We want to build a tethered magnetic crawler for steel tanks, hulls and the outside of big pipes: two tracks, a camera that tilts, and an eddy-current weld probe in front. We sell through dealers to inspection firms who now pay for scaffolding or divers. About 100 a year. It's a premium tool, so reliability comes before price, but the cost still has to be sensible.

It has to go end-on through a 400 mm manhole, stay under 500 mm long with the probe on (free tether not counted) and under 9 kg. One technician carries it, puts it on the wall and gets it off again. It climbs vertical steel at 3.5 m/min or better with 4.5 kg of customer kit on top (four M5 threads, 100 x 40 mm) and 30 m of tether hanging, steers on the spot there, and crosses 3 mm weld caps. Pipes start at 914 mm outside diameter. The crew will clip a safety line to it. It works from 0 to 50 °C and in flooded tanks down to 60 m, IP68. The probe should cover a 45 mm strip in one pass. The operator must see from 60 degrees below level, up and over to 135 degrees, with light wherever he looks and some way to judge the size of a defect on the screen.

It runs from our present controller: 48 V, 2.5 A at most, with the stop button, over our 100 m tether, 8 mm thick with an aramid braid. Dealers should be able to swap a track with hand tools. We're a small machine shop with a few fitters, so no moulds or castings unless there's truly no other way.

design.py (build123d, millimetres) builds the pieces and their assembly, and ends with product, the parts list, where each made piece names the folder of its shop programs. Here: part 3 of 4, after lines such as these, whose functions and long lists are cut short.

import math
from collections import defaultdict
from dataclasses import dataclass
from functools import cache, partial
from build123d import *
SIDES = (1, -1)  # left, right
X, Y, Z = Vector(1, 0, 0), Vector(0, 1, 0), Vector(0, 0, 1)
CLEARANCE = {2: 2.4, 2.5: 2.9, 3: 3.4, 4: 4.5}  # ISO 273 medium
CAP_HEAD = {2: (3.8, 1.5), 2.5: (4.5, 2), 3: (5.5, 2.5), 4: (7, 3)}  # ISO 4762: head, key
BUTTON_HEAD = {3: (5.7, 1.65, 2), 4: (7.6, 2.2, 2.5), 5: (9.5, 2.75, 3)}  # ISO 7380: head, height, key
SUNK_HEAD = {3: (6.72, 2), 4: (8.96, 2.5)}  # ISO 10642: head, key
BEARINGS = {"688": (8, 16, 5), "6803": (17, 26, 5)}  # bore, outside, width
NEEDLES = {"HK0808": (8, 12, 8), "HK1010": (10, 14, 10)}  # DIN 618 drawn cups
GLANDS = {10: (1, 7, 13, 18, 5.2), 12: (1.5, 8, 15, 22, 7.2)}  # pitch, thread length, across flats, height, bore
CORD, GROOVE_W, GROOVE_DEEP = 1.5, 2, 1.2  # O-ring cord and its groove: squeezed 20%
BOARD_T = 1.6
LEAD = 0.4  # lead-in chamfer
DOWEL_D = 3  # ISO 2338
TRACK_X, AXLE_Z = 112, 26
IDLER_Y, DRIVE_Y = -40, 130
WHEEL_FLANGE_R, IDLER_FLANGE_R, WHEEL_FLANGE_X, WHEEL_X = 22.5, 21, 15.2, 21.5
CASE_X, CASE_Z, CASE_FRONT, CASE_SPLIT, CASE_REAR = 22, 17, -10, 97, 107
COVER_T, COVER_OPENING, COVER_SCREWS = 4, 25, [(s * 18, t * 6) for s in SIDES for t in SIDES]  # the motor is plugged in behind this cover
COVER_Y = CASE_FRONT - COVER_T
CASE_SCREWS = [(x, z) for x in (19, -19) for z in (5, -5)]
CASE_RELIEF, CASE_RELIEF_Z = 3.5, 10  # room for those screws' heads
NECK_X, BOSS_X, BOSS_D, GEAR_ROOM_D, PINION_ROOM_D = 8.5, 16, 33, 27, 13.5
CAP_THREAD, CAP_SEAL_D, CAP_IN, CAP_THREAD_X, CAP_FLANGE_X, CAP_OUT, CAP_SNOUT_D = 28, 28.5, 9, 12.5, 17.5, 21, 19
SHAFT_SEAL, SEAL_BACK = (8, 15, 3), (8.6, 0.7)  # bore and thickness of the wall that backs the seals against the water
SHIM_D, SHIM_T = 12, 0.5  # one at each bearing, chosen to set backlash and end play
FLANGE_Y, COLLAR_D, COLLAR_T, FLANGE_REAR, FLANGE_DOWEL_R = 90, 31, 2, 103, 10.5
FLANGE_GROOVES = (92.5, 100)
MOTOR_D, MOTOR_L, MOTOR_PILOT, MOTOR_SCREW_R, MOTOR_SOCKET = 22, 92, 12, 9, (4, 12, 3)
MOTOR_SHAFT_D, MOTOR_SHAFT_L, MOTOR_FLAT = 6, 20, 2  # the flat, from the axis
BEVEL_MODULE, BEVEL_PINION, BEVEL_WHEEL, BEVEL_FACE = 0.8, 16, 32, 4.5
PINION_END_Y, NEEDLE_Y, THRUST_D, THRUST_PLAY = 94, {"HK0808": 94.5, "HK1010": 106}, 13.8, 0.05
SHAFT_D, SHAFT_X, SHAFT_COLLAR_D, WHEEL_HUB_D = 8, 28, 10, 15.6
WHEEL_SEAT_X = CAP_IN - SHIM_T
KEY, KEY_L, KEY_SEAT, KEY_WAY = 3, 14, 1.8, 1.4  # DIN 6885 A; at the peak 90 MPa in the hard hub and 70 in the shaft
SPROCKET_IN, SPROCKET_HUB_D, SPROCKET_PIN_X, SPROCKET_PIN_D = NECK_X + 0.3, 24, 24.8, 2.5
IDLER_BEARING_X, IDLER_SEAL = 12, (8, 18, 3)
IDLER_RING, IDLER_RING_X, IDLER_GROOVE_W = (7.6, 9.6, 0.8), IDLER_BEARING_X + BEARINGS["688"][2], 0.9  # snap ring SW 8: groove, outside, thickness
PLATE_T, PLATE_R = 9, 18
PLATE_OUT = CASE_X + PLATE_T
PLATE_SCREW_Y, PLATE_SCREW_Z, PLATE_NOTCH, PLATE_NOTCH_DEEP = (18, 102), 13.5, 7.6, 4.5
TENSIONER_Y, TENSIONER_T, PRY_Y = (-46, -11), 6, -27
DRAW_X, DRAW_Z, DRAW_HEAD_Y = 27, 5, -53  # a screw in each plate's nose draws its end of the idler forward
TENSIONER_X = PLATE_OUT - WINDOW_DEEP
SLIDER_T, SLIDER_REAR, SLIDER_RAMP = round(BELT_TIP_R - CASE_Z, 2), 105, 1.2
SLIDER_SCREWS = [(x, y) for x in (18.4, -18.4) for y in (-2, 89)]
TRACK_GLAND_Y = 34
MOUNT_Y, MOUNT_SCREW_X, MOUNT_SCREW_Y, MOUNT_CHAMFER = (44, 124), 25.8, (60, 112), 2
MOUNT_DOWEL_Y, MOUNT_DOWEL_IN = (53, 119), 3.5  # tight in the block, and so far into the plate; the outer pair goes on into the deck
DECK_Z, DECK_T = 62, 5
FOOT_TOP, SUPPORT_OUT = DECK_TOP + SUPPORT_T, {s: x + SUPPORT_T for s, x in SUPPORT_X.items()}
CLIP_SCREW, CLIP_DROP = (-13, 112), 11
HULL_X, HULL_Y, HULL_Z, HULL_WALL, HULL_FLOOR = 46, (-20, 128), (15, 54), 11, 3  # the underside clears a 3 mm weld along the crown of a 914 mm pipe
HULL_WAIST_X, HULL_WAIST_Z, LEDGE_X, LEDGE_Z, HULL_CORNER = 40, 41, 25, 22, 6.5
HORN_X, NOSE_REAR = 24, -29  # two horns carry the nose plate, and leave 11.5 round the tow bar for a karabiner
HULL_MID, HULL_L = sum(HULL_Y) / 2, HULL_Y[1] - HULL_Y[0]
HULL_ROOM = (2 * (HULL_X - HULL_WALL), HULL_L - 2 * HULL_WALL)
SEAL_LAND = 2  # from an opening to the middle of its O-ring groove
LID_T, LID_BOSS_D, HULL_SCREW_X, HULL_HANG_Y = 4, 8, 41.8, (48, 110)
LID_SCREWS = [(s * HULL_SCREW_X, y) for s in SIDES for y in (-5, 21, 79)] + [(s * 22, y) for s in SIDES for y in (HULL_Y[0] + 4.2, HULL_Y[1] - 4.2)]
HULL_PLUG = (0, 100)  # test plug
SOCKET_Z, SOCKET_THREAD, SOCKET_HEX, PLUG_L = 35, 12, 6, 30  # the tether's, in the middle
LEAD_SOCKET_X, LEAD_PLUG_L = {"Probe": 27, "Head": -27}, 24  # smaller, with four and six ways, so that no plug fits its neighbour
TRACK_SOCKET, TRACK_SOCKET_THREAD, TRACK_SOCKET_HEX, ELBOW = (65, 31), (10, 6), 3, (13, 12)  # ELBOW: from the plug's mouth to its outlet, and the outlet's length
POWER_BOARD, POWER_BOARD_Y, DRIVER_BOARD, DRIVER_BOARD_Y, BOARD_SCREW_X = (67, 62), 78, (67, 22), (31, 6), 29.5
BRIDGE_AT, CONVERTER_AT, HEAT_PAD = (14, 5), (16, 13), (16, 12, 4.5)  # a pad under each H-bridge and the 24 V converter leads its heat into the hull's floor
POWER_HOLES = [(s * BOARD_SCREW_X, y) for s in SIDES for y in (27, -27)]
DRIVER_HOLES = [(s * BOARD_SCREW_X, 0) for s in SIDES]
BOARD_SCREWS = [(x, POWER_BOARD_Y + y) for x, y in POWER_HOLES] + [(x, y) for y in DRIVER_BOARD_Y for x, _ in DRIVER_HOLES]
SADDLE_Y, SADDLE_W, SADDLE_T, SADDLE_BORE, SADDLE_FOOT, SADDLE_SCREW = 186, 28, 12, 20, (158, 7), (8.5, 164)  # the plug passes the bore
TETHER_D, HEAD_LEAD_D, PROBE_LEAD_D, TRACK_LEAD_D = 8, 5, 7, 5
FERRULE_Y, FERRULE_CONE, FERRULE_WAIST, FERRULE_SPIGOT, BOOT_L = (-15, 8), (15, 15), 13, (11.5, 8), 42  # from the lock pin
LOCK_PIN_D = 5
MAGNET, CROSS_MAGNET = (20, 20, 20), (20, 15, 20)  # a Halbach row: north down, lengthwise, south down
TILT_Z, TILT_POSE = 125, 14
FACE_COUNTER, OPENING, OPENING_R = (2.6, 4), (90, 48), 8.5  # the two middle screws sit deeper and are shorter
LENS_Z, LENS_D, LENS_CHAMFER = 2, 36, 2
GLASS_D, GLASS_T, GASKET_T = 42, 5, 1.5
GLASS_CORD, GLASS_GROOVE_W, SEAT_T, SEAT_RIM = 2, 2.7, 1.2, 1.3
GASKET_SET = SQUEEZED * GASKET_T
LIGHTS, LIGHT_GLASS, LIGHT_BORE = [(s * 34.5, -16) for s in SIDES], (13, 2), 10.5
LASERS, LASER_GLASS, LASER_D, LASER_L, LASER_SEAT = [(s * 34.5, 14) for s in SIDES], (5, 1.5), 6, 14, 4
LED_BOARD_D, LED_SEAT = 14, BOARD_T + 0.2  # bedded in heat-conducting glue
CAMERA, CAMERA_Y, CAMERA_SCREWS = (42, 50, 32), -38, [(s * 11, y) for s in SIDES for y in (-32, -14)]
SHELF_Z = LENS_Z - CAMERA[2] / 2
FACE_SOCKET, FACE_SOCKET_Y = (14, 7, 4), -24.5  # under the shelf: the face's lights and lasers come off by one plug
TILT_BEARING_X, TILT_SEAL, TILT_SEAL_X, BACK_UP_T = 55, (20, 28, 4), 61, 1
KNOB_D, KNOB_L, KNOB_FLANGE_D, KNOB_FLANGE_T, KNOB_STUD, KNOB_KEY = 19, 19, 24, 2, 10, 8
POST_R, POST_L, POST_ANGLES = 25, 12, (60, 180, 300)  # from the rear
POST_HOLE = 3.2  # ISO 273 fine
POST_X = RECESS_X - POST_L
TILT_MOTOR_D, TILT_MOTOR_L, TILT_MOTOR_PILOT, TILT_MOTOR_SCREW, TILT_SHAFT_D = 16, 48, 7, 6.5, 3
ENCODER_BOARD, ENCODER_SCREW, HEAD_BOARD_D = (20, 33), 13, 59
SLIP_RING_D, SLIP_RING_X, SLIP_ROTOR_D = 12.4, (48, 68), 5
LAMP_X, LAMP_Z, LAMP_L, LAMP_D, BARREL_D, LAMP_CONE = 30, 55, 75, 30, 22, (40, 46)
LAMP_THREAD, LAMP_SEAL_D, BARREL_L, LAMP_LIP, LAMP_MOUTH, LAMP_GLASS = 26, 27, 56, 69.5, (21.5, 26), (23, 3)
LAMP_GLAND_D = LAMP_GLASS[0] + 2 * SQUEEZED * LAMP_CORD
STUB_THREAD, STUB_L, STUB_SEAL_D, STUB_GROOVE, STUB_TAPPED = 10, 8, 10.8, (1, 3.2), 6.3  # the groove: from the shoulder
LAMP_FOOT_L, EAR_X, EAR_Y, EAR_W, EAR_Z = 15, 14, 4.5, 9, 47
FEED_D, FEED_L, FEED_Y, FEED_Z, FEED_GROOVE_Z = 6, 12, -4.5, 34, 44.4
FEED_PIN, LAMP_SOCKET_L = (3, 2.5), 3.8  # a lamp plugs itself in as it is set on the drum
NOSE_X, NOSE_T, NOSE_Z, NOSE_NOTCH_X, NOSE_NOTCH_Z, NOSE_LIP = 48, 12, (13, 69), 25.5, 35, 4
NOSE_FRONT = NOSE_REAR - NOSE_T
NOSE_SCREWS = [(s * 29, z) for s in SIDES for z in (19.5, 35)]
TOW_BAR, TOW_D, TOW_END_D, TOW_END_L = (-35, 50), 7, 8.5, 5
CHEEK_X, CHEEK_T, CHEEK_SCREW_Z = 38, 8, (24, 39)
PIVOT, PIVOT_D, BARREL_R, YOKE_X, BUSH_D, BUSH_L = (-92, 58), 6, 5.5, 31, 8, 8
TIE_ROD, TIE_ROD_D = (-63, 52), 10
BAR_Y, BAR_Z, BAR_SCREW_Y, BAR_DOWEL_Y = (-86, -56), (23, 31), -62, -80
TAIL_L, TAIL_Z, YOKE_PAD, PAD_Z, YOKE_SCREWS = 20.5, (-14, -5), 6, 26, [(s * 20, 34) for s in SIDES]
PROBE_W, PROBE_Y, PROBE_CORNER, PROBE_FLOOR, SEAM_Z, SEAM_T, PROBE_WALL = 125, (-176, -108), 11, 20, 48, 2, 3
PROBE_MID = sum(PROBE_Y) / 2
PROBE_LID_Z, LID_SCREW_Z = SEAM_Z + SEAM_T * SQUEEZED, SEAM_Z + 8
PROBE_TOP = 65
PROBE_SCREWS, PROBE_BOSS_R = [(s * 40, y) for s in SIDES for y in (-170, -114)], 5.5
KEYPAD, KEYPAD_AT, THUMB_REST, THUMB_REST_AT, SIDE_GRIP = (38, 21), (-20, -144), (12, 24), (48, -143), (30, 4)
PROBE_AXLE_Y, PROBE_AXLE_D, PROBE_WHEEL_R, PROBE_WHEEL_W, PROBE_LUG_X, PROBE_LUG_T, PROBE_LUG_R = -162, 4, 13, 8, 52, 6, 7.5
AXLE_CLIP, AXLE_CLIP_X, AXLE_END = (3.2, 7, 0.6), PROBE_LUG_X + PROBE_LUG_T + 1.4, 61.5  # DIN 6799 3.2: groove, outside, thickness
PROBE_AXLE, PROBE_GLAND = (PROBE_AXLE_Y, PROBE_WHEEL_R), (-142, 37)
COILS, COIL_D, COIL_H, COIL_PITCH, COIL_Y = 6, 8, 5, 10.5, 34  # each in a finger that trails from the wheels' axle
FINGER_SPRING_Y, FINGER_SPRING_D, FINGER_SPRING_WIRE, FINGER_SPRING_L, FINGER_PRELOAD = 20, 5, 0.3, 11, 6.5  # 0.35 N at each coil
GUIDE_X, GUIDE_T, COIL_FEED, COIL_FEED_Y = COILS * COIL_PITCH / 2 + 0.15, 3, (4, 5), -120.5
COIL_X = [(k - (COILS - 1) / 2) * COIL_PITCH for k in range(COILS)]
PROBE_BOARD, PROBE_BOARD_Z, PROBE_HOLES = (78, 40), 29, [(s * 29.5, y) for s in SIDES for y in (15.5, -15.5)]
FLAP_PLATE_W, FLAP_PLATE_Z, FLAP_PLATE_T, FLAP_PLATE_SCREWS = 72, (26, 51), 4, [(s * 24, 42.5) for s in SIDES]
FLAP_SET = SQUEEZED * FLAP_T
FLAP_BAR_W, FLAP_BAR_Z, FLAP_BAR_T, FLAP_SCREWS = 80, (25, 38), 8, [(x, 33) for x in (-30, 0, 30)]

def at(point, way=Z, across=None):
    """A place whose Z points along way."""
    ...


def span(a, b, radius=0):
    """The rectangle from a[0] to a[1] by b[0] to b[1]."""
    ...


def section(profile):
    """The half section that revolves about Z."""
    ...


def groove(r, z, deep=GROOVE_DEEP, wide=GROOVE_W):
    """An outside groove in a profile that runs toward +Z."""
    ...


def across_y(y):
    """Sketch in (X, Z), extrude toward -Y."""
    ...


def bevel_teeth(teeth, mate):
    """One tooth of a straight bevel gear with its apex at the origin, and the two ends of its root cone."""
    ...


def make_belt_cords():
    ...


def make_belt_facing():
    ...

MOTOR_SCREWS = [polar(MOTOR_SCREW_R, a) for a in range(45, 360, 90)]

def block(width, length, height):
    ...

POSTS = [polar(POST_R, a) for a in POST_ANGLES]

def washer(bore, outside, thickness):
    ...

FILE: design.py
# ================================================================ circuit boards, bare
def board(size, holes):
    """size: a diameter, or width and length. holes: (x, y, d)."""
    with BuildPart() as pcb:
        with BuildSketch():
            RectangleRounded(*size, 2) if isinstance(size, tuple) else Circle(size / 2)
            for x, y, d in holes:
                with Locations((x, y)):
                    Circle(d / 2, mode=Mode.SUBTRACT)
        extrude(amount=BOARD_T)
    return pcb.part


BOARDS = {
    "power": (POWER_BOARD, [(x, y, 2.7) for x, y in POWER_HOLES]),
    "driver": (DRIVER_BOARD, [(x, y, 2.7) for x, y in DRIVER_HOLES]),
    "head": (HEAD_BOARD_D, [(x, y, POST_HOLE) for x, y in POSTS] + [(0, 0, SLIP_ROTOR_D + 0.2)]),
    "encoder": (ENCODER_BOARD, [(0, t * ENCODER_SCREW, 2.2) for t in SIDES]),
    "led": (LED_BOARD_D, []),
    "probe": (PROBE_BOARD, [(x, y, 3.2) for x, y in PROBE_HOLES]),
}


def make_power_board():
    return board(*BOARDS["power"])


def make_driver_board():
    return board(*BOARDS["driver"])


def make_head_board():
    return board(*BOARDS["head"])


def make_encoder_board():
    return board(*BOARDS["encoder"])


def make_led_board():
    return board(*BOARDS["led"])


def make_probe_board():
    return board(*BOARDS["probe"])


# ================================================================ bought parts, to their catalogue sizes
def round_part(profile, socket=None, hexagon=None):
    """socket: across flats, top, depth. hexagon: across flats, from, to, bore."""
    with BuildPart() as part:
        revolve(section(profile), Axis.Z)
        if hexagon:
            with BuildSketch(Plane.XY.offset(hexagon[1])):
                RegularPolygon(hexagon[0] / 2, 6, major_radius=False)
                if hexagon[3]:
                    Circle(hexagon[3] / 2, mode=Mode.SUBTRACT)
            extrude(amount=hexagon[2] - hexagon[1])
        if socket:
            with BuildSketch(Plane.XY.offset(socket[1])):
                RegularPolygon(socket[0] / 2, 6, major_radius=False)
            extrude(amount=-socket[2], mode=Mode.SUBTRACT)
    return part.part


def shank(d, length):
    return [(0, -length), (d / 2, -length, 0.12 * d)]


def cap_screw(d, length):
    head, key = CAP_HEAD[d]
    return round_part([*shank(d, length), (d / 2, 0), (head / 2, 0), (head / 2, d, 0.1 * d), (0, d)], (key, d, 0.55 * d))


def button_screw(d, length):
    head, height, key = BUTTON_HEAD[d]
    return round_part([*shank(d, length), (d / 2, 0), (head / 2, 0), (head / 2, 0.15 * height), (0.44 * head, 0.45 * height), (0.34 * head, 0.78 * height), (0.22 * head, height), (0, height)], (key, height, 0.6 * height))


def sunk_screw(d, length):
    head, key = SUNK_HEAD[d]
    return round_part([*shank(d, length), (d / 2, (d - head) / 2), (head / 2, 0), (0, 0)], (key, 0, 0.44 * d))


def set_screw(d, length):
    return round_part([*shank(d, length), (d / 2, 0), (0, 0)], (d / 2, 0, 0.4 * length))


def dowel(d, length):
    return round_part([(0, 0), (d / 2, 0, 0.1 * d), (d / 2, length, 0.1 * d), (0, length)])


def coiled_pin(d, length):
    r = d / 2 + 0.02
    return round_part([(0.25 * d, 0), (r, 0, 0.1 * d), (r, length, 0.1 * d), (0.25 * d, length)])


def disc(d, thickness):
    return round_part([(0, 0), (d / 2, 0, 0.2), (d / 2, thickness, 0.2), (0, thickness)])


def o_ring(bore, cord):
    with BuildPart() as ring:
        Torus((bore + cord) / 2, cord / 2)
    return ring.part


def face_ring(opening, corner):
    """An O-ring as it lies in the groove round an opening."""
    x = opening[0] / 2 + SEAL_LAND
    way = span((-x, x), (-opening[1] / 2 - SEAL_LAND, opening[1] / 2 + SEAL_LAND), corner + SEAL_LAND).outer_wire()
    with BuildPart() as ring:
        with BuildSketch(Plane(origin=way @ 0, z_dir=way % 0)):
            Circle(CORD / 2)
        sweep(path=way)
    return ring.part


def bearing_ring(number, outer):
    bore, outside, width = BEARINGS[number]
    ring = 0.16 * (outside - bore)
    inside, out = (bore / 2 + ring + 0.05, outside / 2) if outer else (bore / 2, bore / 2 + ring)
    if outer:  # with its shields, which stand back from the faces
        return round_part([(inside, 0.3), (out - ring, 0.3), (out - ring, 0), (out, 0, 0.2), (out, width, 0.2), (out - ring, width), (out - ring, width - 0.3), (inside, width - 0.3)])
    return round_part([(inside, 0, 0.2), (out, 0), (out, width), (inside, width, 0.2)])


def needle_bearing(number):
    bore, outside, width = NEEDLES[number]
    inside, out = bore / 2 + 0.015, outside / 2
    return round_part([(inside, 0, 0.2), (out, 0, 0.2), (out, width, 0.1), (inside, width, 0.2)])


def lip_seal(bore, outside, width):
    """Its lip is drawn as its spring presses it on the shaft."""
    r, out = bore / 2, outside / 2 + 0.02
    return round_part([(r + 0.4, 0), (out, 0, 0.2), (out, width), (out - 1, width), (out - 1, 1), (r + 1.1, 1), (r + 0.8, width - 0.4), (r + 0.2, width - 0.4), (r - 0.03, width - 1)])


def gland(d):
    _, thread, flats, height, bore = GLANDS[d]
    with BuildPart() as part:
        revolve(section([(bore / 2, -thread), (d / 2, -thread), (d / 2, 0), (0.4 * flats, 0), (0.4 * flats, height - 6), (0.48 * flats, height - 6), (0.48 * flats, height, 1.5), (bore / 2, height)]), Axis.Z)
        for low, high in ((0, 3.5), (height - 14, height - 6)):  # the body's hexagon, and the cap nut's
            with BuildSketch(Plane.XY.offset(low)):
                RegularPolygon(flats / 2, 6, major_radius=False)
                Circle(bore / 2, mode=Mode.SUBTRACT)
            extrude(amount=high - low)
    return part.part


def make_trunnion_nut():
    return round_part([(8, 0), (11, 0), (11, 8), (8, 8)], hexagon=(24, 0, 8, 16))


def make_gland_nut():
    return round_part([(6, 0), (7, 0), (7, 2.8), (6, 2.8)], hexagon=(15, 0, 2.8, 12))


def make_standoff():
    return round_part([*shank(3, 5), (1.5, 0), (2.2, 0), (2.2, POST_L), (1.5, POST_L), (1.5, POST_L - 7), (0, POST_L - 7)], hexagon=(5, 0, POST_L, 3))


def make_axle_clip():
    """It opens toward X."""
    root, outside, thickness = AXLE_CLIP
    with BuildPart() as clip:
        with BuildSketch():
            Circle(outside / 2)
            Circle(root / 2, mode=Mode.SUBTRACT)
            add(span((0, outside), (-0.42 * root, 0.42 * root)), mode=Mode.SUBTRACT)
        extrude(amount=thickness)
    return clip.part


def make_idler_ring():
    """It opens toward X."""
    root, outside, thickness = IDLER_RING
    with BuildPart() as ring:
        with BuildSketch():
            Circle(outside / 2)
            Circle(root / 2, mode=Mode.SUBTRACT)
            add(span((0, outside), (-thickness, thickness)), mode=Mode.SUBTRACT)
        extrude(amount=thickness)
    return ring.part


def make_key():
    with BuildPart() as key:
        with BuildSketch():
            SlotOverall(KEY_L, KEY)
        extrude(amount=KEY)
    return key.part


def gearmotor(d, length, gearhead, pilot, shaft, screws):
    """Its face is at z = 0 and its shaft points to +Z."""
    r = d / 2
    with BuildPart() as motor:
        revolve(section([(0, -length), (r - 0.5, -length, 0.5), (r - 0.5, -gearhead), (r, -gearhead), (r, 0, 0.3), (pilot / 2 - 0.01, 0), (pilot / 2 - 0.01, 1.5), (shaft / 2 + 0.03, 1.5), (shaft / 2 + 0.03, -8), (0, -8)]), Axis.Z)
        with Locations(*screws):
            Cylinder(1, 10, mode=Mode.SUBTRACT)
    return motor.part


TILT_MOTOR_SCREWS = [(0, t * TILT_MOTOR_SCREW) for t in SIDES]


def make_track_gearmotor():
    with BuildPart() as motor:
        add(gearmotor(MOTOR_D, MOTOR_L, 32, MOTOR_PILOT, MOTOR_SHAFT_D, MOTOR_SCREWS))
        with Locations(at((0, 0, -MOTOR_L), -Z, X)):
            add(block(*MOTOR_SOCKET))
    return motor.part


def make_track_gearmotor_shaft():
    with BuildPart() as shaft:
        revolve(section([(0, -7.9), (MOTOR_SHAFT_D / 2, -7.9), (MOTOR_SHAFT_D / 2, MOTOR_SHAFT_L, 0.3), (0, MOTOR_SHAFT_L)]), Axis.Z)
        with Locations((MOTOR_FLAT, 0, 3)):
            Box(MOTOR_SHAFT_D, MOTOR_SHAFT_D, MOTOR_SHAFT_L, align=(Align.MIN, Align.CENTER, Align.MIN), mode=Mode.SUBTRACT)
    return shaft.part


def make_tilt_gearmotor():
    return gearmotor(TILT_MOTOR_D, TILT_MOTOR_L, 22, TILT_MOTOR_PILOT, TILT_SHAFT_D, TILT_MOTOR_SCREWS)


def make_tilt_gearmotor_shaft():
    r = TILT_SHAFT_D / 2 - 0.005
    with BuildPart() as shaft:
        revolve(section([(0, -7.9), (r, -7.9), (r, 13, 0.3), (0, 13)]), Axis.Z)
        with Locations((1, 0, 3)):
            Box(1, 3, 10, align=(Align.MIN, Align.CENTER, Align.MIN), mode=Mode.SUBTRACT)
    return shaft.part


def make_bevel_pinion():
    """Its shank is ground for the needles, and floats on the gearhead's flat. Its tips are turned to pass the bearing's shoulder."""
    tooth, (small, large) = bevel_teeth(BEVEL_PINION, BEVEL_WHEEL)
    near, far = (NEEDLES[number][0] / 2 for number in ("HK1010", "HK0808"))
    shoulder, end = DRIVE_Y - NEEDLE_Y["HK1010"] + THRUST_PLAY, DRIVE_Y - PINION_END_Y
    with BuildPart() as pinion:
        revolve(section([(0, small[1]), small, large, (near, large[1] + 0.3), (near, shoulder), (far, shoulder), (far, end, LEAD), (0, end)]), Axis.Z)
        with PolarLocations(0, BEVEL_PINION):
            add(tooth)
        add(washer(PINION_ROOM_D - 0.2, 2 * PINION_ROOM_D, end), mode=Mode.SUBTRACT)
        with BuildSketch(Plane.XY.offset(end)):
            Circle(MOTOR_SHAFT_D / 2 + 0.02)
            add(span((MOTOR_FLAT + 0.02, far), (-far, far)), mode=Mode.SUBTRACT)
        extrude(amount=PINION_END_Y - FLANGE_Y - MOTOR_SHAFT_L - 1, mode=Mode.SUBTRACT)
    return pinion.part


def make_bevel_wheel():
    tooth, (small, large) = bevel_teeth(BEVEL_WHEEL, BEVEL_PINION)
    bore, hub, back = SHAFT_COLLAR_D / 2 + 0.005, WHEEL_HUB_D / 2, WHEEL_SEAT_X
    with BuildPart() as wheel:
        revolve(section([(bore, -back, 0.3), (hub, -back, 0.3), (hub, small[1]), small, large, (large[0] - 0.5, back), (bore, back)]), Axis.Z)
        with PolarLocations(0, BEVEL_WHEEL, start_angle=180 / BEVEL_WHEEL):
            add(tooth)
        with Locations((SHAFT_COLLAR_D / 2, 0, 0)):  # DIN 6885 keyway
            Box(2 * KEY_WAY, KEY + 0.02, 4 * CAP_IN, mode=Mode.SUBTRACT)
    return wheel.part


def make_camera():
    width, length, height = CAMERA
    with BuildPart() as camera:
        with BuildSketch(across_y(CAMERA_Y)), Locations((0, LENS_Z)):
            RectangleRounded(width, height, 3)
        extrude(amount=-length)
        with Locations(at((0, CAMERA_Y, LENS_Z), -Y)):
            add(Solid.revolve(section([(0, 0), (14, 0), (14, 8.5, 0.5), (11.5, 8.5), (10, 6), (7, 6.8), (3.5, 7.3), (0, 7.4)]), 360, Axis.Z))
        with Locations(*[(x, y, SHELF_Z) for x, y in CAMERA_SCREWS]):
            Cylinder(1, 8, mode=Mode.SUBTRACT)
    return camera.part


def make_slip_ring():
    near, far = SLIP_RING_X
    return round_part([(SLIP_ROTOR_D / 2 + 0.03, near), (SLIP_RING_D / 2, near, 0.3), (SLIP_RING_D / 2, far, 0.3), (0, far), (0, far - 3), (SLIP_ROTOR_D / 2 + 0.03, far - 3)])


def make_slip_ring_rotor():
    r, tip = SLIP_ROTOR_D / 2, POST_X - BOARD_T - 1
    return round_part([(0, tip), (r, tip, 0.3), (r, SLIP_RING_X[1] - 3.1), (0, SLIP_RING_X[1] - 3.1)])


REFLECTOR_H = LAMP_LIP - GASKET_SET - LAMP_GLASS[1] - BARREL_L


def make_reflector():
    """Its rim takes the glass."""
    r, glass, top = LAMP_GLAND_D / 2 - 0.05, LAMP_GLASS[0] / 2 + 0.05, REFLECTOR_H + SEAT_RIM
    return round_part([(LIGHT_BORE / 2, 0), (r, 0, 0.5), (r, top), (glass, top), (glass, REFLECTOR_H), (glass - 1.3, REFLECTOR_H), (9.1, 0.62 * REFLECTOR_H), (7.4, 0.28 * REFLECTOR_H)])


def make_lamp_feed():
    r, pin_r, tip = FEED_D / 2, FEED_PIN[0] / 2, FEED_L + FEED_PIN[1]
    return round_part([(0, 0), (r, 0, 0.2), *groove(r, FEED_GROOVE_Z - FEED_Z, 0.8, 1.4), (r, FEED_L, 0.2), (pin_r, FEED_L), (pin_r, tip, LEAD), (0, tip)])


def make_lamp_socket():
    r, bore, floor = FEED_D / 2, FEED_PIN[0] / 2 + 0.02, FEED_PIN[1] + 0.2
    return round_part([(bore, 0, 0.3), (r, 0), (r, LAMP_SOCKET_L, 0.3), (0, LAMP_SOCKET_L), (0, floor), (bore, floor)])


def make_socket():
    r = SOCKET_THREAD / 2
    return round_part([(0, -HULL_WALL - 1), (r, -HULL_WALL - 1, 0.5), (r, 0), (7, 0), (7, SOCKET_HEX + 8, 0.5), (0, SOCKET_HEX + 8)], hexagon=(17, 0, SOCKET_HEX, 0))

def make_plug():
    return round_part([(7, 0), (9.5, 0, 0.5), (9.5, 15, 1), (7, 15), (7, 20), (5, PLUG_L), (0, PLUG_L), (0, 7.5), (7, 7.5)])


def make_lock_pin():
    """Its ball stands out beyond the saddle until the button in its head is pressed."""
    r = LOCK_PIN_D / 2
    with BuildPart() as part:
        revolve(section([*shank(LOCK_PIN_D, SADDLE_W + 6), (r, 0), (5, 0), (5, 2), (3.5, 3), (3.5, 8), (6, 10), (6, 12, 0.5), (2, 12), (2, 15, 0.5), (0, 15)]), Axis.Z)
        with Locations((r - 0.6, 0, -SADDLE_W - 0.9)):
            Sphere(1)
    return part.part


def make_tether_boot():
    (spigot, length), bore = FERRULE_SPIGOT, TETHER_D / 2 + 0.1
    return round_part([(spigot / 2 + 0.03, 0), (8, 0, 0.5), (8, length + 2), (bore + 1, BOOT_L), (bore, BOOT_L), (bore, length), (spigot / 2 + 0.03, length)])


def small_socket(length):
    d = TRACK_SOCKET_THREAD[0]
    return round_part([(0, -length), (d / 2, -length, 0.5), (d / 2, 0), (6, 0), (6, TRACK_SOCKET_HEX + 7, 0.5), (0, TRACK_SOCKET_HEX + 7)], hexagon=(14, 0, TRACK_SOCKET_HEX, 0))


def small_plug():
    return round_part([(6, 0), (7.5, 0, 0.5), (7.5, 8, 0.5), (5.5, 8), (5.5, 14), (4.5, LEAD_PLUG_L), (0, LEAD_PLUG_L), (0, 6.5), (6, 6.5)])


def make_track_plug():
    """Its lead leaves along X."""
    corner, outlet = ELBOW
    with BuildPart() as plug:
        revolve(section([(6, 0), (7.5, 0, 0.5), (7.5, 8, 0.5), (6, 8), (6, corner + 6, 1.5), (0, corner + 6), (0, 6.5), (6, 6.5)]), Axis.Z)
        with Locations(at((0, 0, corner), X)):
            Cone(4.5, 3.5, outlet, align=(Align.CENTER, Align.CENTER, Align.MIN))
    return plug.part


def make_cable_clip():
    """Its screw is at the origin; the cable runs along Y."""
    r = PROBE_LEAD_D / 2 + 0.1
    with BuildPart() as clip:
        with BuildSketch(across_y(5)):
            with Locations((-CLIP_DROP, r + 1.3)):
                Circle(r + 1.3)
            add(span((-CLIP_DROP, 4.5), (0, 2.5)))
            with Locations((-CLIP_DROP, r + 1.3)):
                Circle(r, mode=Mode.SUBTRACT)
        extrude(amount=10)
        fillet(clip.edges().filter_by(Axis.Z).group_by(Axis.X)[-1], 4)
        Cylinder(CLEARANCE[4] / 2, 10, mode=Mode.SUBTRACT)
    return clip.part


def make_keypad():
    with BuildPart() as pad:
        with BuildSketch():
            RectangleRounded(*KEYPAD, 3.5)
        extrude(amount=0.8)
        with BuildSketch():
            with Locations((-12.5, 0), (12.5, 0)):
                RectangleRounded(9, 16, 2.5)
            with Locations((0, -4.7), (0, 4.7)):
                RectangleRounded(11, 7, 2.5)
        extrude(amount=2.2)
        fillet(pad.edges().group_by(Axis.Z)[-1], 0.8)
    return pad.part


# ================================================================ parts list
ALUMINIUM, STAINLESS, ACETAL = "aluminium 6061-T6", "stainless steel 316", "acetal (POM)"
GREY, DARK, BLUE, BLACK, NATURAL = "#8c8672 anodised aluminium", "#45443f anodised aluminium", "#12306e anodised aluminium", "#1b1d24 anodised aluminium", "aluminium"
PIECES, MAKERS = {}, {}


def made(name, material, finish, **more):
    folder = name.lower().replace(" ", "_")
    PIECES[name], MAKERS[name] = {"folder": folder, "material": material, "finish": finish, **more}, globals()["make_" + folder]


def bought(name, what, maker, finish="stainless steel", **more):
    PIECES[name], MAKERS[name] = {"bought": what, "finish": finish, **more}, maker
    return name


def thread(male, d, pitch, start, end):
    return {"male": male, "d": d, "pitch": pitch, "from": list(start), "to": list(end)}


def on_axis(male, d, pitch, start, end):
    return thread(male, d, pitch, (0, 0, start), (0, 0, end))


def screw(kind, d, length):
    """A4 stainless. Screws, caps, sockets and glands that go into metal are set with medium threadlocker."""
    standard, maker = {"Cap": ("ISO4762", cap_screw), "Button": ("ISO7380", button_screw), "Countersunk": ("ISO10642", sunk_screw), "Set": ("ISO4026", set_screw)}[kind]
    return bought(f"{kind} screw M{d}x{length}", f"{standard} M{d}x{length}", partial(maker, d, length))


def pin(d, length):
    return bought(f"Pin {d}x{length}", f"ISO2338 {d}x{length}", partial(dowel, d, length))


def spring_pin(d, length):
    """Drawn as it sits; it is sold 0.15 to 0.3 over its drilled hole."""
    return bought(f"Spring pin {d}x{length}", f"coiled spring pin ISO 8748 {d}x{length}, stainless", partial(coiled_pin, d, length), material="stainless spring steel 301")


def seal_ring(bore, cord=CORD, stretch=0.3):
    """Drawn as it lies stretched in its groove."""
    return bought(f"O-ring {bore}x{cord}", f"ORING {bore}x{cord}", partial(o_ring, bore + stretch, cord), "black rubber", material="rubber NBR")


def cable_gland(d):
    return bought(f"Gland M{d}", f"GLAND M{d}", partial(gland, d))


def insert(d, length):
    return bought(f"Insert M{d}", f"INSERT M{d}x{length}", partial(round_part, [(d / 2, -length), (d / 2 + 0.5, -length), (d / 2 + 0.5, 0), (d / 2, 0)]), "brass")


made("Track belt", "rubber NBR", "#2c2d2e rubber")
made("Motor case", ALUMINIUM, BLACK)
made("Motor cover", ALUMINIUM, BLACK)
made("Gear case", ALUMINIUM, BLACK, threads=[thread(False, CAP_THREAD, 1, (s * CAP_THREAD_X, DRIVE_Y, 0), (s * 7.8, DRIVE_Y, 0)) for s in SIDES])
made("Motor flange", ALUMINIUM, NATURAL)
made("Thrust ring", "phosphor bronze", "bronze")
made("Bearing cap", ALUMINIUM, BLACK, threads=[on_axis(True, CAP_THREAD, 1, CAP_IN, CAP_THREAD_X)])
made("Drive shaft", STAINLESS, "stainless steel")
made("Sprocket", ALUMINIUM, BLACK)
made("Idler", ALUMINIUM, BLACK)
made("Idler axle", STAINLESS, "stainless steel")
made("Outer plate", ALUMINIUM, BLUE)
made("Inner plate", ALUMINIUM, BLUE)
made("Tension block", ALUMINIUM, "#d9a535 anodised aluminium")
made("Tension nut", ALUMINIUM, "#d9a535 anodised aluminium")
made("Slider", ACETAL, "black plastic")
made("Mount block", ALUMINIUM, BLUE)
made("Offset block", ALUMINIUM, BLUE)
made("Deck", ALUMINIUM, "#a39d86 anodised aluminium")
made("Handle", ALUMINIUM, "#6b685c anodised aluminium")
made("Left support", ALUMINIUM, "#6b685c anodised aluminium")
made("Right support", ALUMINIUM, "#6b685c anodised aluminium")
made("Hull", ALUMINIUM, BLACK)
made("Hull lid", ALUMINIUM, BLACK)
made("Tether saddle", ALUMINIUM, BLACK)
made("Tether ferrule", ALUMINIUM, BLACK)
made("Magnet can", ALUMINIUM, GREY)
made("Magnet keeper", ACETAL, "#141a30 plastic")
made("Magnet shim", ACETAL, "#141a30 plastic")
made("Head housing", ALUMINIUM, GREY)
made("Faceplate", ALUMINIUM, "#3f424b anodised aluminium")
made("Camera cradle", ALUMINIUM, BLACK)
made("Window gasket", "rubber NBR", "black rubber")
made("Window seat", ACETAL, "black plastic")
made("Side cap", ALUMINIUM, DARK)
made("Gear trunnion", STAINLESS, "stainless steel", threads=[on_axis(False, KNOB_STUD, 1, SUPPORT_OUT[1] - 0.2, SUPPORT_OUT[1] - 13.2)])
made("Hollow trunnion", STAINLESS, "stainless steel")
made("Lock knob", STAINLESS, "stainless steel", threads=[on_axis(True, KNOB_STUD, 1, -11, -2)])
made("Tilt gear", "brass C360", "brass")
made("Tilt pinion", "stainless steel 303", "stainless steel")
made("Motor plate", ALUMINIUM, NATURAL)
made("Lamp barrel", ALUMINIUM, GREY, threads=[on_axis(True, STUB_THREAD, 1, LAMP_FOOT_L - STUB_L, LAMP_FOOT_L - STUB_GROOVE[1]), on_axis(True, LAMP_THREAD, 1, BARREL_L, LAMP_CONE[1] + 3.5)])
made("Lamp bezel", ALUMINIUM, GREY, threads=[on_axis(False, LAMP_THREAD, 1, LAMP_CONE[1] + 3.5, LAMP_CONE[1] + 12)])
made("Lamp foot", ALUMINIUM, "#6b685c anodised aluminium", threads=[thread(False, STUB_THREAD, 1, *[(0, STUB_GROOVE[1] + y - LAMP_FOOT_L, LAMP_Z) for y in (0, STUB_TAPPED)])])
made("Lamp gasket", "silicone", "black rubber")
made("Nose plate", ALUMINIUM, "#8a8a8e anodised aluminium")
made("Tow bar", STAINLESS, "stainless steel")
made("Cheek", ALUMINIUM, BLACK)
made("Tie rod", ALUMINIUM, "#3f424b anodised aluminium")
made("Pivot rod", STAINLESS, "stainless steel")  # from cold-drawn bar
made("Spring bar", ALUMINIUM, BLACK)
made("Probe yoke", ALUMINIUM, "#3f424b anodised aluminium")
made("Pivot bush", ACETAL, "black plastic")
made("Probe spring", "stainless steel 304", "stainless steel")
made("Probe base", "PA12", "#15182a plastic")
made("Probe finger", "PA12", "#15182a plastic")
made("Finger spring", "stainless steel 304", "stainless steel")
made("Probe gasket", "silicone", "#f08a1c rubber")
made("Probe lid", "PA12", "#2e3032 plastic")
made("Probe wheel", ACETAL, "#45443f plastic")
made("Probe axle", STAINLESS, "stainless steel")
made("Flap plate", ALUMINIUM, BLACK)
made("Flap", "rubber NBR", "#15182a rubber")
made("Flap bar", ALUMINIUM, "#2a2f42 anodised aluminium")
for pcb_name in ("Power", "Driver", "Head", "Encoder", "LED", "Probe"):
    made(f"{pcb_name} board", "FR4", "white plastic" if pcb_name == "LED" else "green plastic")

TRACK_MOTOR = "DC gear motor 22 mm, 24 V 26 W, 150:1, 2.6 N m at 57 rpm, peak 3.5 N m, with power-off brake, encoder and keyed socket"
TILT_MOTOR = "DC gear motor 16 mm, 12 V 3 W, 231:1, with slip clutch"
SLIP_RING = "capsule slip ring 12.4 mm, 8 ways, 2 A"
PRESSURE_SEAL = "rotary pressure seal {}x{}x{}, spring-loaded PTFE lip for soft shafts, 316 case, 15 bar"
bought("Track gearmotor", TRACK_MOTOR, make_track_gearmotor, "steel", grams=175, threads=[thread(False, 2, 0.4, (x, y, 0), (x, y, -5)) for x, y in MOTOR_SCREWS])
bought("Track gearmotor shaft", TRACK_MOTOR, make_track_gearmotor_shaft, "steel", grams=6)
bought("Tilt gearmotor", TILT_MOTOR, make_tilt_gearmotor, "steel", grams=42, threads=[thread(False, 2, 0.4, (x, y, 0), (x, y, -5)) for x, y in TILT_MOTOR_SCREWS])
bought("Tilt gearmotor shaft", TILT_MOTOR, make_tilt_gearmotor_shaft, "steel", grams=1)
bought("Bevel pinion", "straight bevel pinion with hollow shank ground to h5, module 0.8, 16 teeth, case-hardened", make_bevel_pinion, "blackened steel", material="case-hardening steel 16MnCr5")
bought("Bevel wheel", "straight bevel gear, module 0.8, 32 teeth, case-hardened", make_bevel_wheel, "blackened steel", material="case-hardening steel 16MnCr5")
bought("Belt cords", "endless aramid cord sleeve, 480 x 28 x 0.6, open weave, 6 kN", make_belt_cords, "black plastic", material="fabric", grams=12)
bought("Belt facing", "endless nylon tooth-facing cloth, 30 x 0.6, PTFE-coated", make_belt_facing, "black plastic", material="fabric", grams=9)
bought("Key", "parallel key DIN 6885 A 3x3x14", make_key, "steel", material="steel C45")
for bearing_number in NEEDLES:
    bought(f"Needle bearing {bearing_number}", f"drawn cup needle roller bearing {bearing_number}", partial(needle_bearing, bearing_number), "steel", material="bearing steel 100Cr6")
for bearing_number in BEARINGS:  # all in stainless steel, and all behind seals
    bought(f"Bearing {bearing_number} inner ring", f"BEARING {bearing_number}", partial(bearing_ring, bearing_number, False))
    bought(f"Bearing {bearing_number} outer ring", f"BEARING {bearing_number}", partial(bearing_ring, bearing_number, True))
bought("Shaft shim", "shim washer 8x12x0.5, stainless", partial(washer, SHAFT_D + 0.1, SHIM_D, SHIM_T), material=STAINLESS)
for seal_name, seal_size in (("Shaft seal", SHAFT_SEAL), ("Idler seal", IDLER_SEAL), ("Trunnion seal", TILT_SEAL)):  # pairs have grease between them
    bought(seal_name, PRESSURE_SEAL.format(*seal_size), partial(lip_seal, *seal_size), "black plastic", material="PTFE")
bought("Idler ring", "snap ring for shafts SW 8, 1 x 0.8, stainless", make_idler_ring, material="stainless spring steel 301", flexible=True)
bought("Back-up washer", "shim ring DIN 988 20x28x1, stainless", partial(washer, TILT_SEAL[0] + 0.25, TILT_SEAL[1] - 0.1, BACK_UP_T), material=STAINLESS)
bought("Hull seal", "O-ring 122x1.5 NBR", partial(face_ring, HULL_ROOM, HULL_CORNER), "black rubber", material="rubber NBR")
bought("Face seal", "O-ring 85x1.5 NBR", partial(face_ring, OPENING, OPENING_R), "black rubber", material="rubber NBR")
bought("Test plug", "sealing screw M4x5, A4, with O-ring under the head", partial(button_screw, 4, 5), material=STAINLESS, threads=[on_axis(True, 4, 0.7, 0, -5)])
bought("Trunnion nut", "ISO4035 M16x1", make_trunnion_nut)
bought("Gland nut", "gland lock nut M12 x 1.5, nickel-plated brass", make_gland_nut, "nickel", material="brass C360", threads=[on_axis(False, 12, 1.5, 0, 2.8)])
bought("Standoff", "hexagon standoff M3x12, male and female", make_standoff, "brass", material="brass C360", threads=[on_axis(True, 3, 0.5, 0, -5), on_axis(False, 3, 0.5, POST_L, POST_L - 7)])
bought("Magnet", "neodymium block magnet 20x20x20 N50M, nickel-plated", partial(block, *MAGNET), "nickel", grams=60)
bought("Cross magnet", "neodymium block magnet 20x20x15 N50M, magnetised through 15, nickel-plated", partial(block, *CROSS_MAGNET), "nickel", grams=45)
bought("Encoder magnet", "diametric magnet 6x2.5", partial(disc, 6, 2.5), "nickel", grams=0.5)
bought("Bulkhead socket", "wet-mate bulkhead connector M12, 8 ways, 5 A, keyed, with O-ring", make_socket, grams=22, threads=[on_axis(True, SOCKET_THREAD, 1.5, 0, -HULL_WALL - 1), on_axis(True, 14, 1, SOCKET_HEX + 8, SOCKET_HEX)])
bought("Cable plug", "wet-mate cable plug, 8 ways, 5 A, keyed, with locking sleeve", make_plug, "black plastic", grams=12, threads=[on_axis(False, 14, 1, 0, 7.5)])
for lead_name, lead_ways, stem, plug_maker in (("Track", 8, TRACK_SOCKET_THREAD[1], make_track_plug), ("Head", 6, HULL_WALL + 1, small_plug), ("Probe", 4, HULL_WALL + 1, small_plug)):
    bought(f"{lead_name} socket", f"wet-mate bulkhead connector M10, {lead_ways} ways, 3 A, keyed, with O-ring", partial(small_socket, stem), grams=10,
           threads=[on_axis(True, TRACK_SOCKET_THREAD[0], 1, 0, -stem), on_axis(True, 12, 1, TRACK_SOCKET_HEX + 7, TRACK_SOCKET_HEX)])
    bought(f"{lead_name} plug", f"wet-mate cable plug, {lead_ways} ways, 3 A, keyed, with locking sleeve", plug_maker, "black plastic", grams=7, threads=[on_axis(False, 12, 1, 0, 6.5)])
bought("Lock pin", "ball lock pin 5x28, stainless", make_lock_pin, grams=10)
bought("Tether boot", "bend restrictor for 8 mm cable", make_tether_boot, "black rubber", material="rubber CR")
bought("Heat pad", "thermal gap pad 16x12x4.5, 5 W/mK, self-adhesive on one side", partial(block, *HEAT_PAD), "#8a8a8e rubber", material="silicone", grams=2.2)
bought("Cable clip", "nylon P-clip 7 mm", make_cable_clip, "white plastic", material="PA6")
bought("Camera", "zoom camera block, 1080p, 10x, analogue HD-TVI output for long lines, 12 V 3 W", make_camera, "black plastic", grams=80, threads=[thread(False, 2, 0.4, (x, y, SHELF_Z), (x, y, SHELF_Z + 4)) for x, y in CAMERA_SCREWS])
bought("Line laser", "line laser module 6x14, 650 nm, class 2, 3.3 V 0.1 W", partial(disc, LASER_D, LASER_L), "brass", grams=2)
bought("Main window", "borosilicate window 42x5", partial(disc, GLASS_D, GLASS_T), "clear", material="glass")
bought("Light window", "borosilicate window 13x2", partial(disc, *LIGHT_GLASS), "clear", material="glass")
bought("Laser window", "borosilicate window 5x1.5", partial(disc, *LASER_GLASS), "clear", material="glass")
bought("Lamp window", "borosilicate window 23x3", partial(disc, *LAMP_GLASS), "clear", material="glass")
bought("Reflector", "aluminium LED reflector 24.5 mm, 20 degrees", make_reflector, "chrome", material=ALUMINIUM)
bought("Lamp feed", "sealed coaxial feed-through plug 6 mm, 2 ways, 2 A", make_lamp_feed, "black plastic", grams=1)
bought("Lamp socket", "coaxial socket 6 mm, 2 ways, 2 A", make_lamp_socket, "black plastic", grams=0.3)
bought("Face socket", "wire-to-wire connector, 8 ways, 1 A, keyed", partial(block, *FACE_SOCKET), "white plastic", grams=0.5)
bought("Slip ring", SLIP_RING, make_slip_ring, "black plastic", grams=6)
bought("Slip ring rotor", SLIP_RING, make_slip_ring_rotor, "black plastic", grams=2)
bought("Keypad", "sealed membrane keypad, 4 keys", make_keypad, "#8a8a8e plastic", grams=2)
bought("Coil", "eddy-current coil 8x5 on ferrite, 100 uH, potted behind a 0.3 mm ceramic wear face", partial(disc, COIL_D, COIL_H), "white plastic", grams=1)
bought("Coil feed", "sealed feed-through connector 4 mm, 2 ways", partial(disc, *COIL_FEED), "black plastic", grams=0.2)
bought("Axle clip", "DIN6799 3.2", make_axle_clip)
bought("Axle bush", "flanged polymer plain bush 4x6x7", partial(round_part, [(2.03, -PROBE_LUG_T), (3.02, -PROBE_LUG_T, 0.3), (3.02, 0), (4.5, 0), (4.5, 1), (2.03, 1)]), "#8a8a8e plastic", material=ACETAL)

# ================================================================ where every copy sits, in the order of assembly
PLACES, BODIES, JOINS = defaultdict(list), defaultdict(list, chassis=[]), []
TRACK_FRAMES = {1: Location((TRACK_X, 0, AXLE_Z)), -1: Location((-TRACK_X, 0, AXLE_Z), (0, 180, 0))}  # the right module is the left one turned over
HEAD_FRAME = Location((0, 0, TILT_Z), (TILT_POSE, 0, 0))
HERE, TURNED = Location(), Rot(0, 180, 0)
SIDE_NAMES = {1: "left", -1: "right"}


def axis_of(place):
    return Plane(place).z_dir


class Bench:
    """A list of assembly steps, given in the coordinates of one frame."""

    def __init__(self, name, frame=HERE, body="chassis"):
        self.name, self.frame, self.body, self.steps = name, frame, body, []

    def copy(self, piece, place, body=None):
        PLACES[piece].append(self.frame * place)
        BODIES[body or self.body].append(name := f"{piece}-{len(PLACES[piece])}")
        return name

    def step(self, names, way, travel=150):
        way = axis_of(self.frame * at((0, 0, 0), way))
        self.steps.append({"put": names, "from": [round(v, 4) for v in way], "travel": travel} if self.steps else {"put": names})

    def put(self, piece, place=HERE, way=None, body=None, join=None, travel=150):
        """One copy; it comes down its own Z unless way says otherwise. join: (other copy, how)."""
        self.step([name := self.copy(piece, place, body)], axis_of(place) if way is None else way, travel)
        if join:
            JOINS.append([name, *join])
        return name

    def all(self, piece, places, way=None, body=None, join=None, travel=150):
        """Copies that come from the same side, in one step."""
        self.step(names := [self.copy(piece, place, body) for place in places], axis_of(places[0]) if way is None else way, travel)
        JOINS.extend([name, *join] for name in names if join)
        return names

    def unit(self, fixed, moving, place, body, way):
        """The two parts of a bought unit."""
        self.step(names := [self.copy(fixed, place, body[0]), self.copy(moving, place, body[1])], way)
        return names

    def bearing(self, number, place, body, way):
        """body: the outer ring's, the inner ring's."""
        return self.unit(f"Bearing {number} outer ring", f"Bearing {number} inner ring", place, body, way)

    def plug_in(self, piece, place, stroke, way):
        """It comes from way, and is then pushed home along its own Z."""
        moves = axis_of(place) * stroke, way * 80
        self.steps.append({"put": [self.copy(piece, place)], "path": [[round(v, 4) for v in move] for move in moves]})

    def stretch(self, piece, place):
        # An O-ring is stretched over its land, and a belt over its flanges; neither is cut open
        self.steps.append({"put": [name := self.copy(piece, place)], "in_place": "opened"})
        return name

    def add(self, other, way, travel=250):
        first = not self.steps
        self.step(["@" + other.name], way, travel)
        self.steps.insert(-1, {"group": other.name, "steps": other.steps})
        if first:
            self.steps[-1] = {"put": ["@" + other.name]}


def build_track(side):
    name, frame = SIDE_NAMES[side], TRACK_FRAMES[side]
    drive, rotor, idler = f"{name} sprockets", f"{name} pinion", f"{name} idler"
    on_shaft = lambda s, x=0: at((s * x, DRIVE_Y, 0), s * X, Y)

    shaft = Bench(f"{name} shaft", frame, drive)
    shaft.put("Drive shaft", at((0, DRIVE_Y, 0), X, -Y))
    shaft.put("Key", at((0, DRIVE_Y - SHAFT_COLLAR_D / 2 + KEY_SEAT, 0), -Y, X))
    shaft.put("Bevel wheel", at((0, DRIVE_Y, 0), X, -Y))
    for s in SIDES:
        shaft.put("Shaft shim", on_shaft(s, WHEEL_SEAT_X))

    caps = {}
    for s in SIDES:
        caps[s] = cap = Bench(f"{name} {'outer' if s > 0 else 'inner'} cap", frame)
        body = cap.put("Bearing cap", on_shaft(s))
        outer, _ = cap.bearing("688", on_shaft(s, CAP_IN), ("chassis", drive), -s * X)
        JOINS.append([outer, body, "press"])
        for k in (2, 1):
            cap.put("Shaft seal", on_shaft(s, CAP_OUT - k * SHAFT_SEAL[2]), join=(body, "press"))
        cap.stretch(seal_ring(26, stretch=0), on_shaft(s, BOSS_X - 2))

    motor, on_motor = Bench(f"{name} motor", frame), at((0, FLANGE_Y, 0), Y, Z)
    flange = motor.put("Motor flange", on_motor)
    motor.put("Needle bearing HK0808", at((0, NEEDLE_Y["HK0808"], 0), Y), join=(flange, "press"))
    for y in FLANGE_GROOVES:
        motor.stretch(seal_ring(25), at((0, y, 0), Y))
    motor.unit("Track gearmotor", "Track gearmotor shaft", on_motor, ("chassis", rotor), -Y)
    motor.all(screw("Cap", 2, 12), [on_motor * Pos(x, y, FLANGE_REAR - FLANGE_Y - 5) for x, y in MOTOR_SCREWS])

    bevel = Bench(f"{name} pinion shaft", frame, rotor)
    pinion = bevel.put("Bevel pinion", at((0, DRIVE_Y, 0), -Y, Z))
    needles = bevel.put("Needle bearing HK1010", at((0, NEEDLE_Y["HK1010"], 0), Y), -Y, "chassis")
    bevel.put("Thrust ring", at((0, FLANGE_REAR + THRUST_PLAY, 0), Y), -Y, join=(pinion, "press"))

    wheel = Bench(f"{name} idler wheel", frame, idler)
    tread = wheel.put("Idler", at((0, IDLER_Y, 0), X))
    axle = wheel.put("Idler axle", at((0, IDLER_Y, 0), X), body="chassis")
    for s in SIDES:
        outer, inner = wheel.bearing("688", at((s * IDLER_BEARING_X, IDLER_Y, 0), s * X), (idler, "chassis"), s * X)
        JOINS.extend([[outer, tread, "press"], [inner, axle, "press"]])
        wheel.put("Idler ring", at((s * IDLER_RING_X, IDLER_Y, 0), s * X), body="chassis", join=(axle, "snap"))
        wheel.put("Idler seal", at((s * (WHEEL_X - IDLER_SEAL[2]), IDLER_Y, 0), s * X), join=(tread, "press"))

    track, plates = Bench(f"{name} track", frame), {}
    gear_case = track.put("Gear case")
    track.put(pin(2, 6), at((0, FLANGE_REAR + 3.3, FLANGE_DOWEL_R + 0.5), -Y), join=(gear_case, "press"))
    track.add(bevel, -Y)
    JOINS.append([needles, gear_case, "press"])
    track.add(motor, -Y)
    track.put("Motor case", way=-Y)
    track.all(screw("Cap", 3, 12), [at((x, CASE_REAR - CASE_RELIEF, z), Y) for x, z in CASE_SCREWS])
    track.add(caps[-1], -X)
    track.add(shaft, X)
    track.add(caps[1], X)
    track.put(cable_gland(10), at((-CASE_X, TRACK_GLAND_Y, 0), -X))
    cover = Bench(f"{name} motor cover", frame)  # it goes on when the lead is drawn in and plugged on the motor's tail
    cover.put("Motor cover")
    cover.put(seal_ring(27), at((0, CASE_FRONT - GROOVE_DEEP + CORD / 2, 0), Y))
    cover.put("Test plug", at((0, COVER_Y, 0), -Y))
    track.add(cover, -Y)
    track.all(screw("Countersunk", 3, 10), [at((x, COVER_Y, z), -Y) for x, z in COVER_SCREWS])
    for s in SIDES:
        sprocket = track.put("Sprocket", on_shaft(s), body=drive)
        track.put(spring_pin(SPROCKET_PIN_D, 20), at((s * SPROCKET_PIN_X, DRIVE_Y, -10)), body=drive, join=(sprocket, "press"))
        turn = HERE if s > 0 else TURNED
        track.put("Slider", turn * Pos(0, 0, CASE_Z))
        track.all(screw("Button", 3, 8), [turn * Pos(x, y, CASE_Z + SLIDER_T) for x, y in SLIDER_SCREWS])
    for s, plate, slide, turn in ((-1, "Inner plate", "Tension nut", TURNED), (1, "Outer plate", "Tension block", HERE)):
        plates[s] = track.put(plate, turn, s * X)
        track.all(screw("Cap", 4, 12), [at((s * (PLATE_OUT - PLATE_NOTCH_DEEP), y, t * PLATE_SCREW_Z), s * X) for y in PLATE_SCREW_Y for t in SIDES])
        track.put(slide, turn, s * X)
        track.put(screw("Cap", 3, 16), turn * at((DRAW_X, DRAW_HEAD_Y, DRAW_Z), -Y))
        if s < 0:
            track.add(wheel, X)
            # The belt comes with its cords and facing moulded in. It is hung slack over the sprockets, and the idler is pushed in through its loop
            *inlays, belt = (track.stretch(piece, at((0, (IDLER_Y + DRIVE_Y) / 2, 0), X, Y)) for piece in ("Belt facing", "Belt cords", "Track belt"))
            JOINS.extend([belt, inlay, "overmould"] for inlay in inlays)
    track.put(screw("Countersunk", 4, 60), at((TENSIONER_X + TENSIONER_T, IDLER_Y, 0), X))
    upright, middle = HERE if side > 0 else TURNED, sum(MOUNT_SCREW_Y) / 2
    for s, length in ((1, 24), (-1, 8)) if side > 0 else ((1, 24),):
        place = upright * Pos(0, middle, 0) * Rot(0, 0, 90 - 90 * s * side) * Pos(0, -middle, 0)
        mount = Bench(f"{name} {'outer' if s > 0 else 'inner'} mount", frame)
        body = mount.put("Mount block", place)
        front, _ = mount.all(pin(DOWEL_D, length), [upright * Pos(s * side * MOUNT_SCREW_X, y, PLATE_R - MOUNT_DOWEL_IN) for y in MOUNT_DOWEL_Y], -axis_of(upright), join=(body, "press"))
        track.add(mount, axis_of(upright))
        JOINS.append([front, plates[s], "press"])
    if side < 0:
        track.put("Offset block", TURNED)
        track.all(screw("Countersunk", 4, 25), [TURNED * Pos(MOUNT_SCREW_X, y, DECK_Z - AXLE_Z) for y in MOUNT_SCREW_Y])
    return track


def build_hull():
    hull, top = Bench("hull"), HULL_Z[1]
    tub = hull.put("Hull")
    chips = [frame * Pos(*BRIDGE_AT) for frame in DRIVER_FRAMES.values()] + [Pos(0, POWER_BOARD_Y, LEDGE_Z) * Pos(*CONVERTER_AT)]
    hull.all("Heat pad", [chip * Pos(0, 0, (HULL_Z[0] + HULL_FLOOR - LEDGE_Z - HEAT_PAD[2]) / 2) for chip in chips], join=(tub, "glue"))  # by their self-adhesive side
    hull.put("Power board", Pos(0, POWER_BOARD_Y, LEDGE_Z))
    hull.all("Driver board", list(DRIVER_FRAMES.values()))
    hull.all(screw("Cap", 2.5, 5), [Pos(x, y, LEDGE_Z + BOARD_T) for x, y in BOARD_SCREWS])
    for s in SIDES:
        hull.put("Track socket", at((s * HULL_WAIST_X, *TRACK_SOCKET), s * X, Y))
    hull.put("Bulkhead socket", at((0, HULL_Y[1], SOCKET_Z), Y, Z))
    for lead, x in LEAD_SOCKET_X.items():
        hull.put(f"{lead} socket", at((x, HULL_Y[1], SOCKET_Z), Y, Z))
    hull.put("Hull seal", Pos(0, HULL_MID, top - GROOVE_DEEP + CORD / 2))
    hull.put("Hull lid", Pos(0, 0, top))
    hull.all(screw("Countersunk", 3, 10), [Pos(x, y, top + LID_T) for x, y in LID_SCREWS])
    hull.put("Test plug", Pos(*HULL_PLUG, top + LID_T))

    nose = Bench("bracket")
    nose.put("Nose plate")
    nose.put("Tow bar", at((0, *TOW_BAR), X), Z)
    bar_z = sum(BAR_Z) / 2
    for s in SIDES:
        nose.put(screw("Cap", 4, 25), at((s * (NOSE_X - 4.5), *TOW_BAR), s * X))
    for s in SIDES:
        nose.put("Cheek", Pos(s * (CHEEK_X + CHEEK_T / 2), 0, 0), s * X)
        nose.all(screw("Countersunk", 4, 20), [at((s * (CHEEK_X + CHEEK_T / 2), NOSE_REAR, z), Y) for z in CHEEK_SCREW_Z])
        if s > 0:
            bar = nose.put("Spring bar", way=-X)
            nose.put("Tie rod", at((0, *TIE_ROD), X), -X)
        nose.all(screw("Button", 4, 16), [at((s * (CHEEK_X + CHEEK_T), y, z), s * X) for y, z in (TIE_ROD, (BAR_SCREW_Y, bar_z))])
        nose.put(spring_pin(3, 14), at((s * (CHEEK_X - 6), BAR_DOWEL_Y, bar_z), s * X), join=(bar, "press"))
    hull.add(nose, -Y)
    hull.all(screw("Cap", 4, 12), [at((x, NOSE_FRONT + 6, z), -Y) for x, z in NOSE_SCREWS])
    return hull


def build_probe():
    probe, (front, rear) = Bench("probe", body="probe"), PROBE_Y
    base = probe.put("Probe base")
    # The knurled inserts are melted in with a hot tip, not pressed cold
    probe.all(insert(3, 4), [Pos(x, y, SEAM_Z) for x, y in PROBE_SCREWS] + [Pos(x, PROBE_MID + y, PROBE_BOARD_Z) for x, y in PROBE_HOLES], join=(base, "press"))
    probe.all(insert(3, 4), [at((x, front, z), -Y) for x, z in FLAP_PLATE_SCREWS], join=(base, "press"))
    probe.all(insert(4, 6), [at((x, rear, z), Y) for x, z in YOKE_SCREWS], join=(base, "press"))
    for s in SIDES:
        probe.put("Axle bush", at((s * (PROBE_LUG_X + PROBE_LUG_T), *PROBE_AXLE), s * X), join=(base, "press"))
    probe.all("Coil feed", [Pos(x, COIL_FEED_Y, PROBE_FLOOR) for x in COIL_X], -Z, join=(base, "glue"))
    probe.all("Finger spring", [Pos(x, PROBE_AXLE_Y + FINGER_SPRING_Y, PROBE_WHEEL_R) for x in COIL_X], -Z)
    for k, x in enumerate(COIL_X, 1):
        finger = Bench(f"coil finger {k}", Pos(x, *PROBE_AXLE), f"finger {k}")
        ski = finger.put("Probe finger")
        finger.put("Coil", Pos(0, COIL_Y, -PROBE_WHEEL_R), -Z, join=(ski, "glue"))
        probe.add(finger, -Z)
    wheels = probe.all("Probe wheel", [at((s * (PROBE_LUG_X - PROBE_WHEEL_W - 0.7), *PROBE_AXLE), s * X) for s in SIDES], -Z, "probe wheels")
    axle = probe.put("Probe axle", at((0, *PROBE_AXLE), X), body="probe wheels")
    probe.all("Axle clip", [at((s * AXLE_CLIP_X, *PROBE_AXLE), s * X, Z) for s in SIDES], -Z, "probe wheels", (axle, "snap"))
    JOINS.extend([wheel, axle, "press"] for wheel in wheels)
    probe.put("Probe board", PROBE_BOARD_FRAME)
    probe.all(screw("Button", 3, 6), [PROBE_BOARD_FRAME * Pos(x, y, BOARD_T) for x, y in PROBE_HOLES])
    probe.put(cable_gland(12), at((PROBE_W / 2, *PROBE_GLAND), X, Y))
    probe.put("Gland nut", at((PROBE_W / 2 - PROBE_WALL, *PROBE_GLAND), -X, Y), travel=8)
    probe.put("Probe gasket", Pos(0, 0, (SEAM_Z + PROBE_LID_Z - SEAM_T) / 2))
    lid = probe.put("Probe lid")
    probe.put("Keypad", Pos(*KEYPAD_AT, PROBE_TOP - 1.5), join=(lid, "glue"))
    probe.all(screw("Cap", 3, 12), [Pos(x, y, LID_SCREW_Z) for x, y in PROBE_SCREWS])
    facing = lambda y: at((0, y, 0), -Y, X)
    probe.put("Flap plate", facing(front))
    probe.all(screw("Cap", 3, 8), [facing(front - FLAP_PLATE_T) * Pos(x, z) for x, z in FLAP_PLATE_SCREWS])
    probe.put("Flap", facing(front - FLAP_PLATE_T))
    probe.put("Flap bar", facing(front - FLAP_PLATE_T - FLAP_SET))
    probe.all(screw("Cap", 3, 14), [facing(front - FLAP_PLATE_T - FLAP_SET - FLAP_BAR_T) * Pos(x, z) for x, z in FLAP_SCREWS])
    yoke = probe.put("Probe yoke", Pos(0, *PIVOT), Y)
    probe.all(screw("Button", 4, 12), [at((x, rear + YOKE_PAD, z), Y) for x, z in YOKE_SCREWS])
    for s in SIDES:
        probe.put("Pivot bush", at((s * YOKE_X, *PIVOT), s * X), join=(yoke, "press"))
    probe.put("Pivot rod", at((0, *PIVOT), X), body="chassis")
    return probe
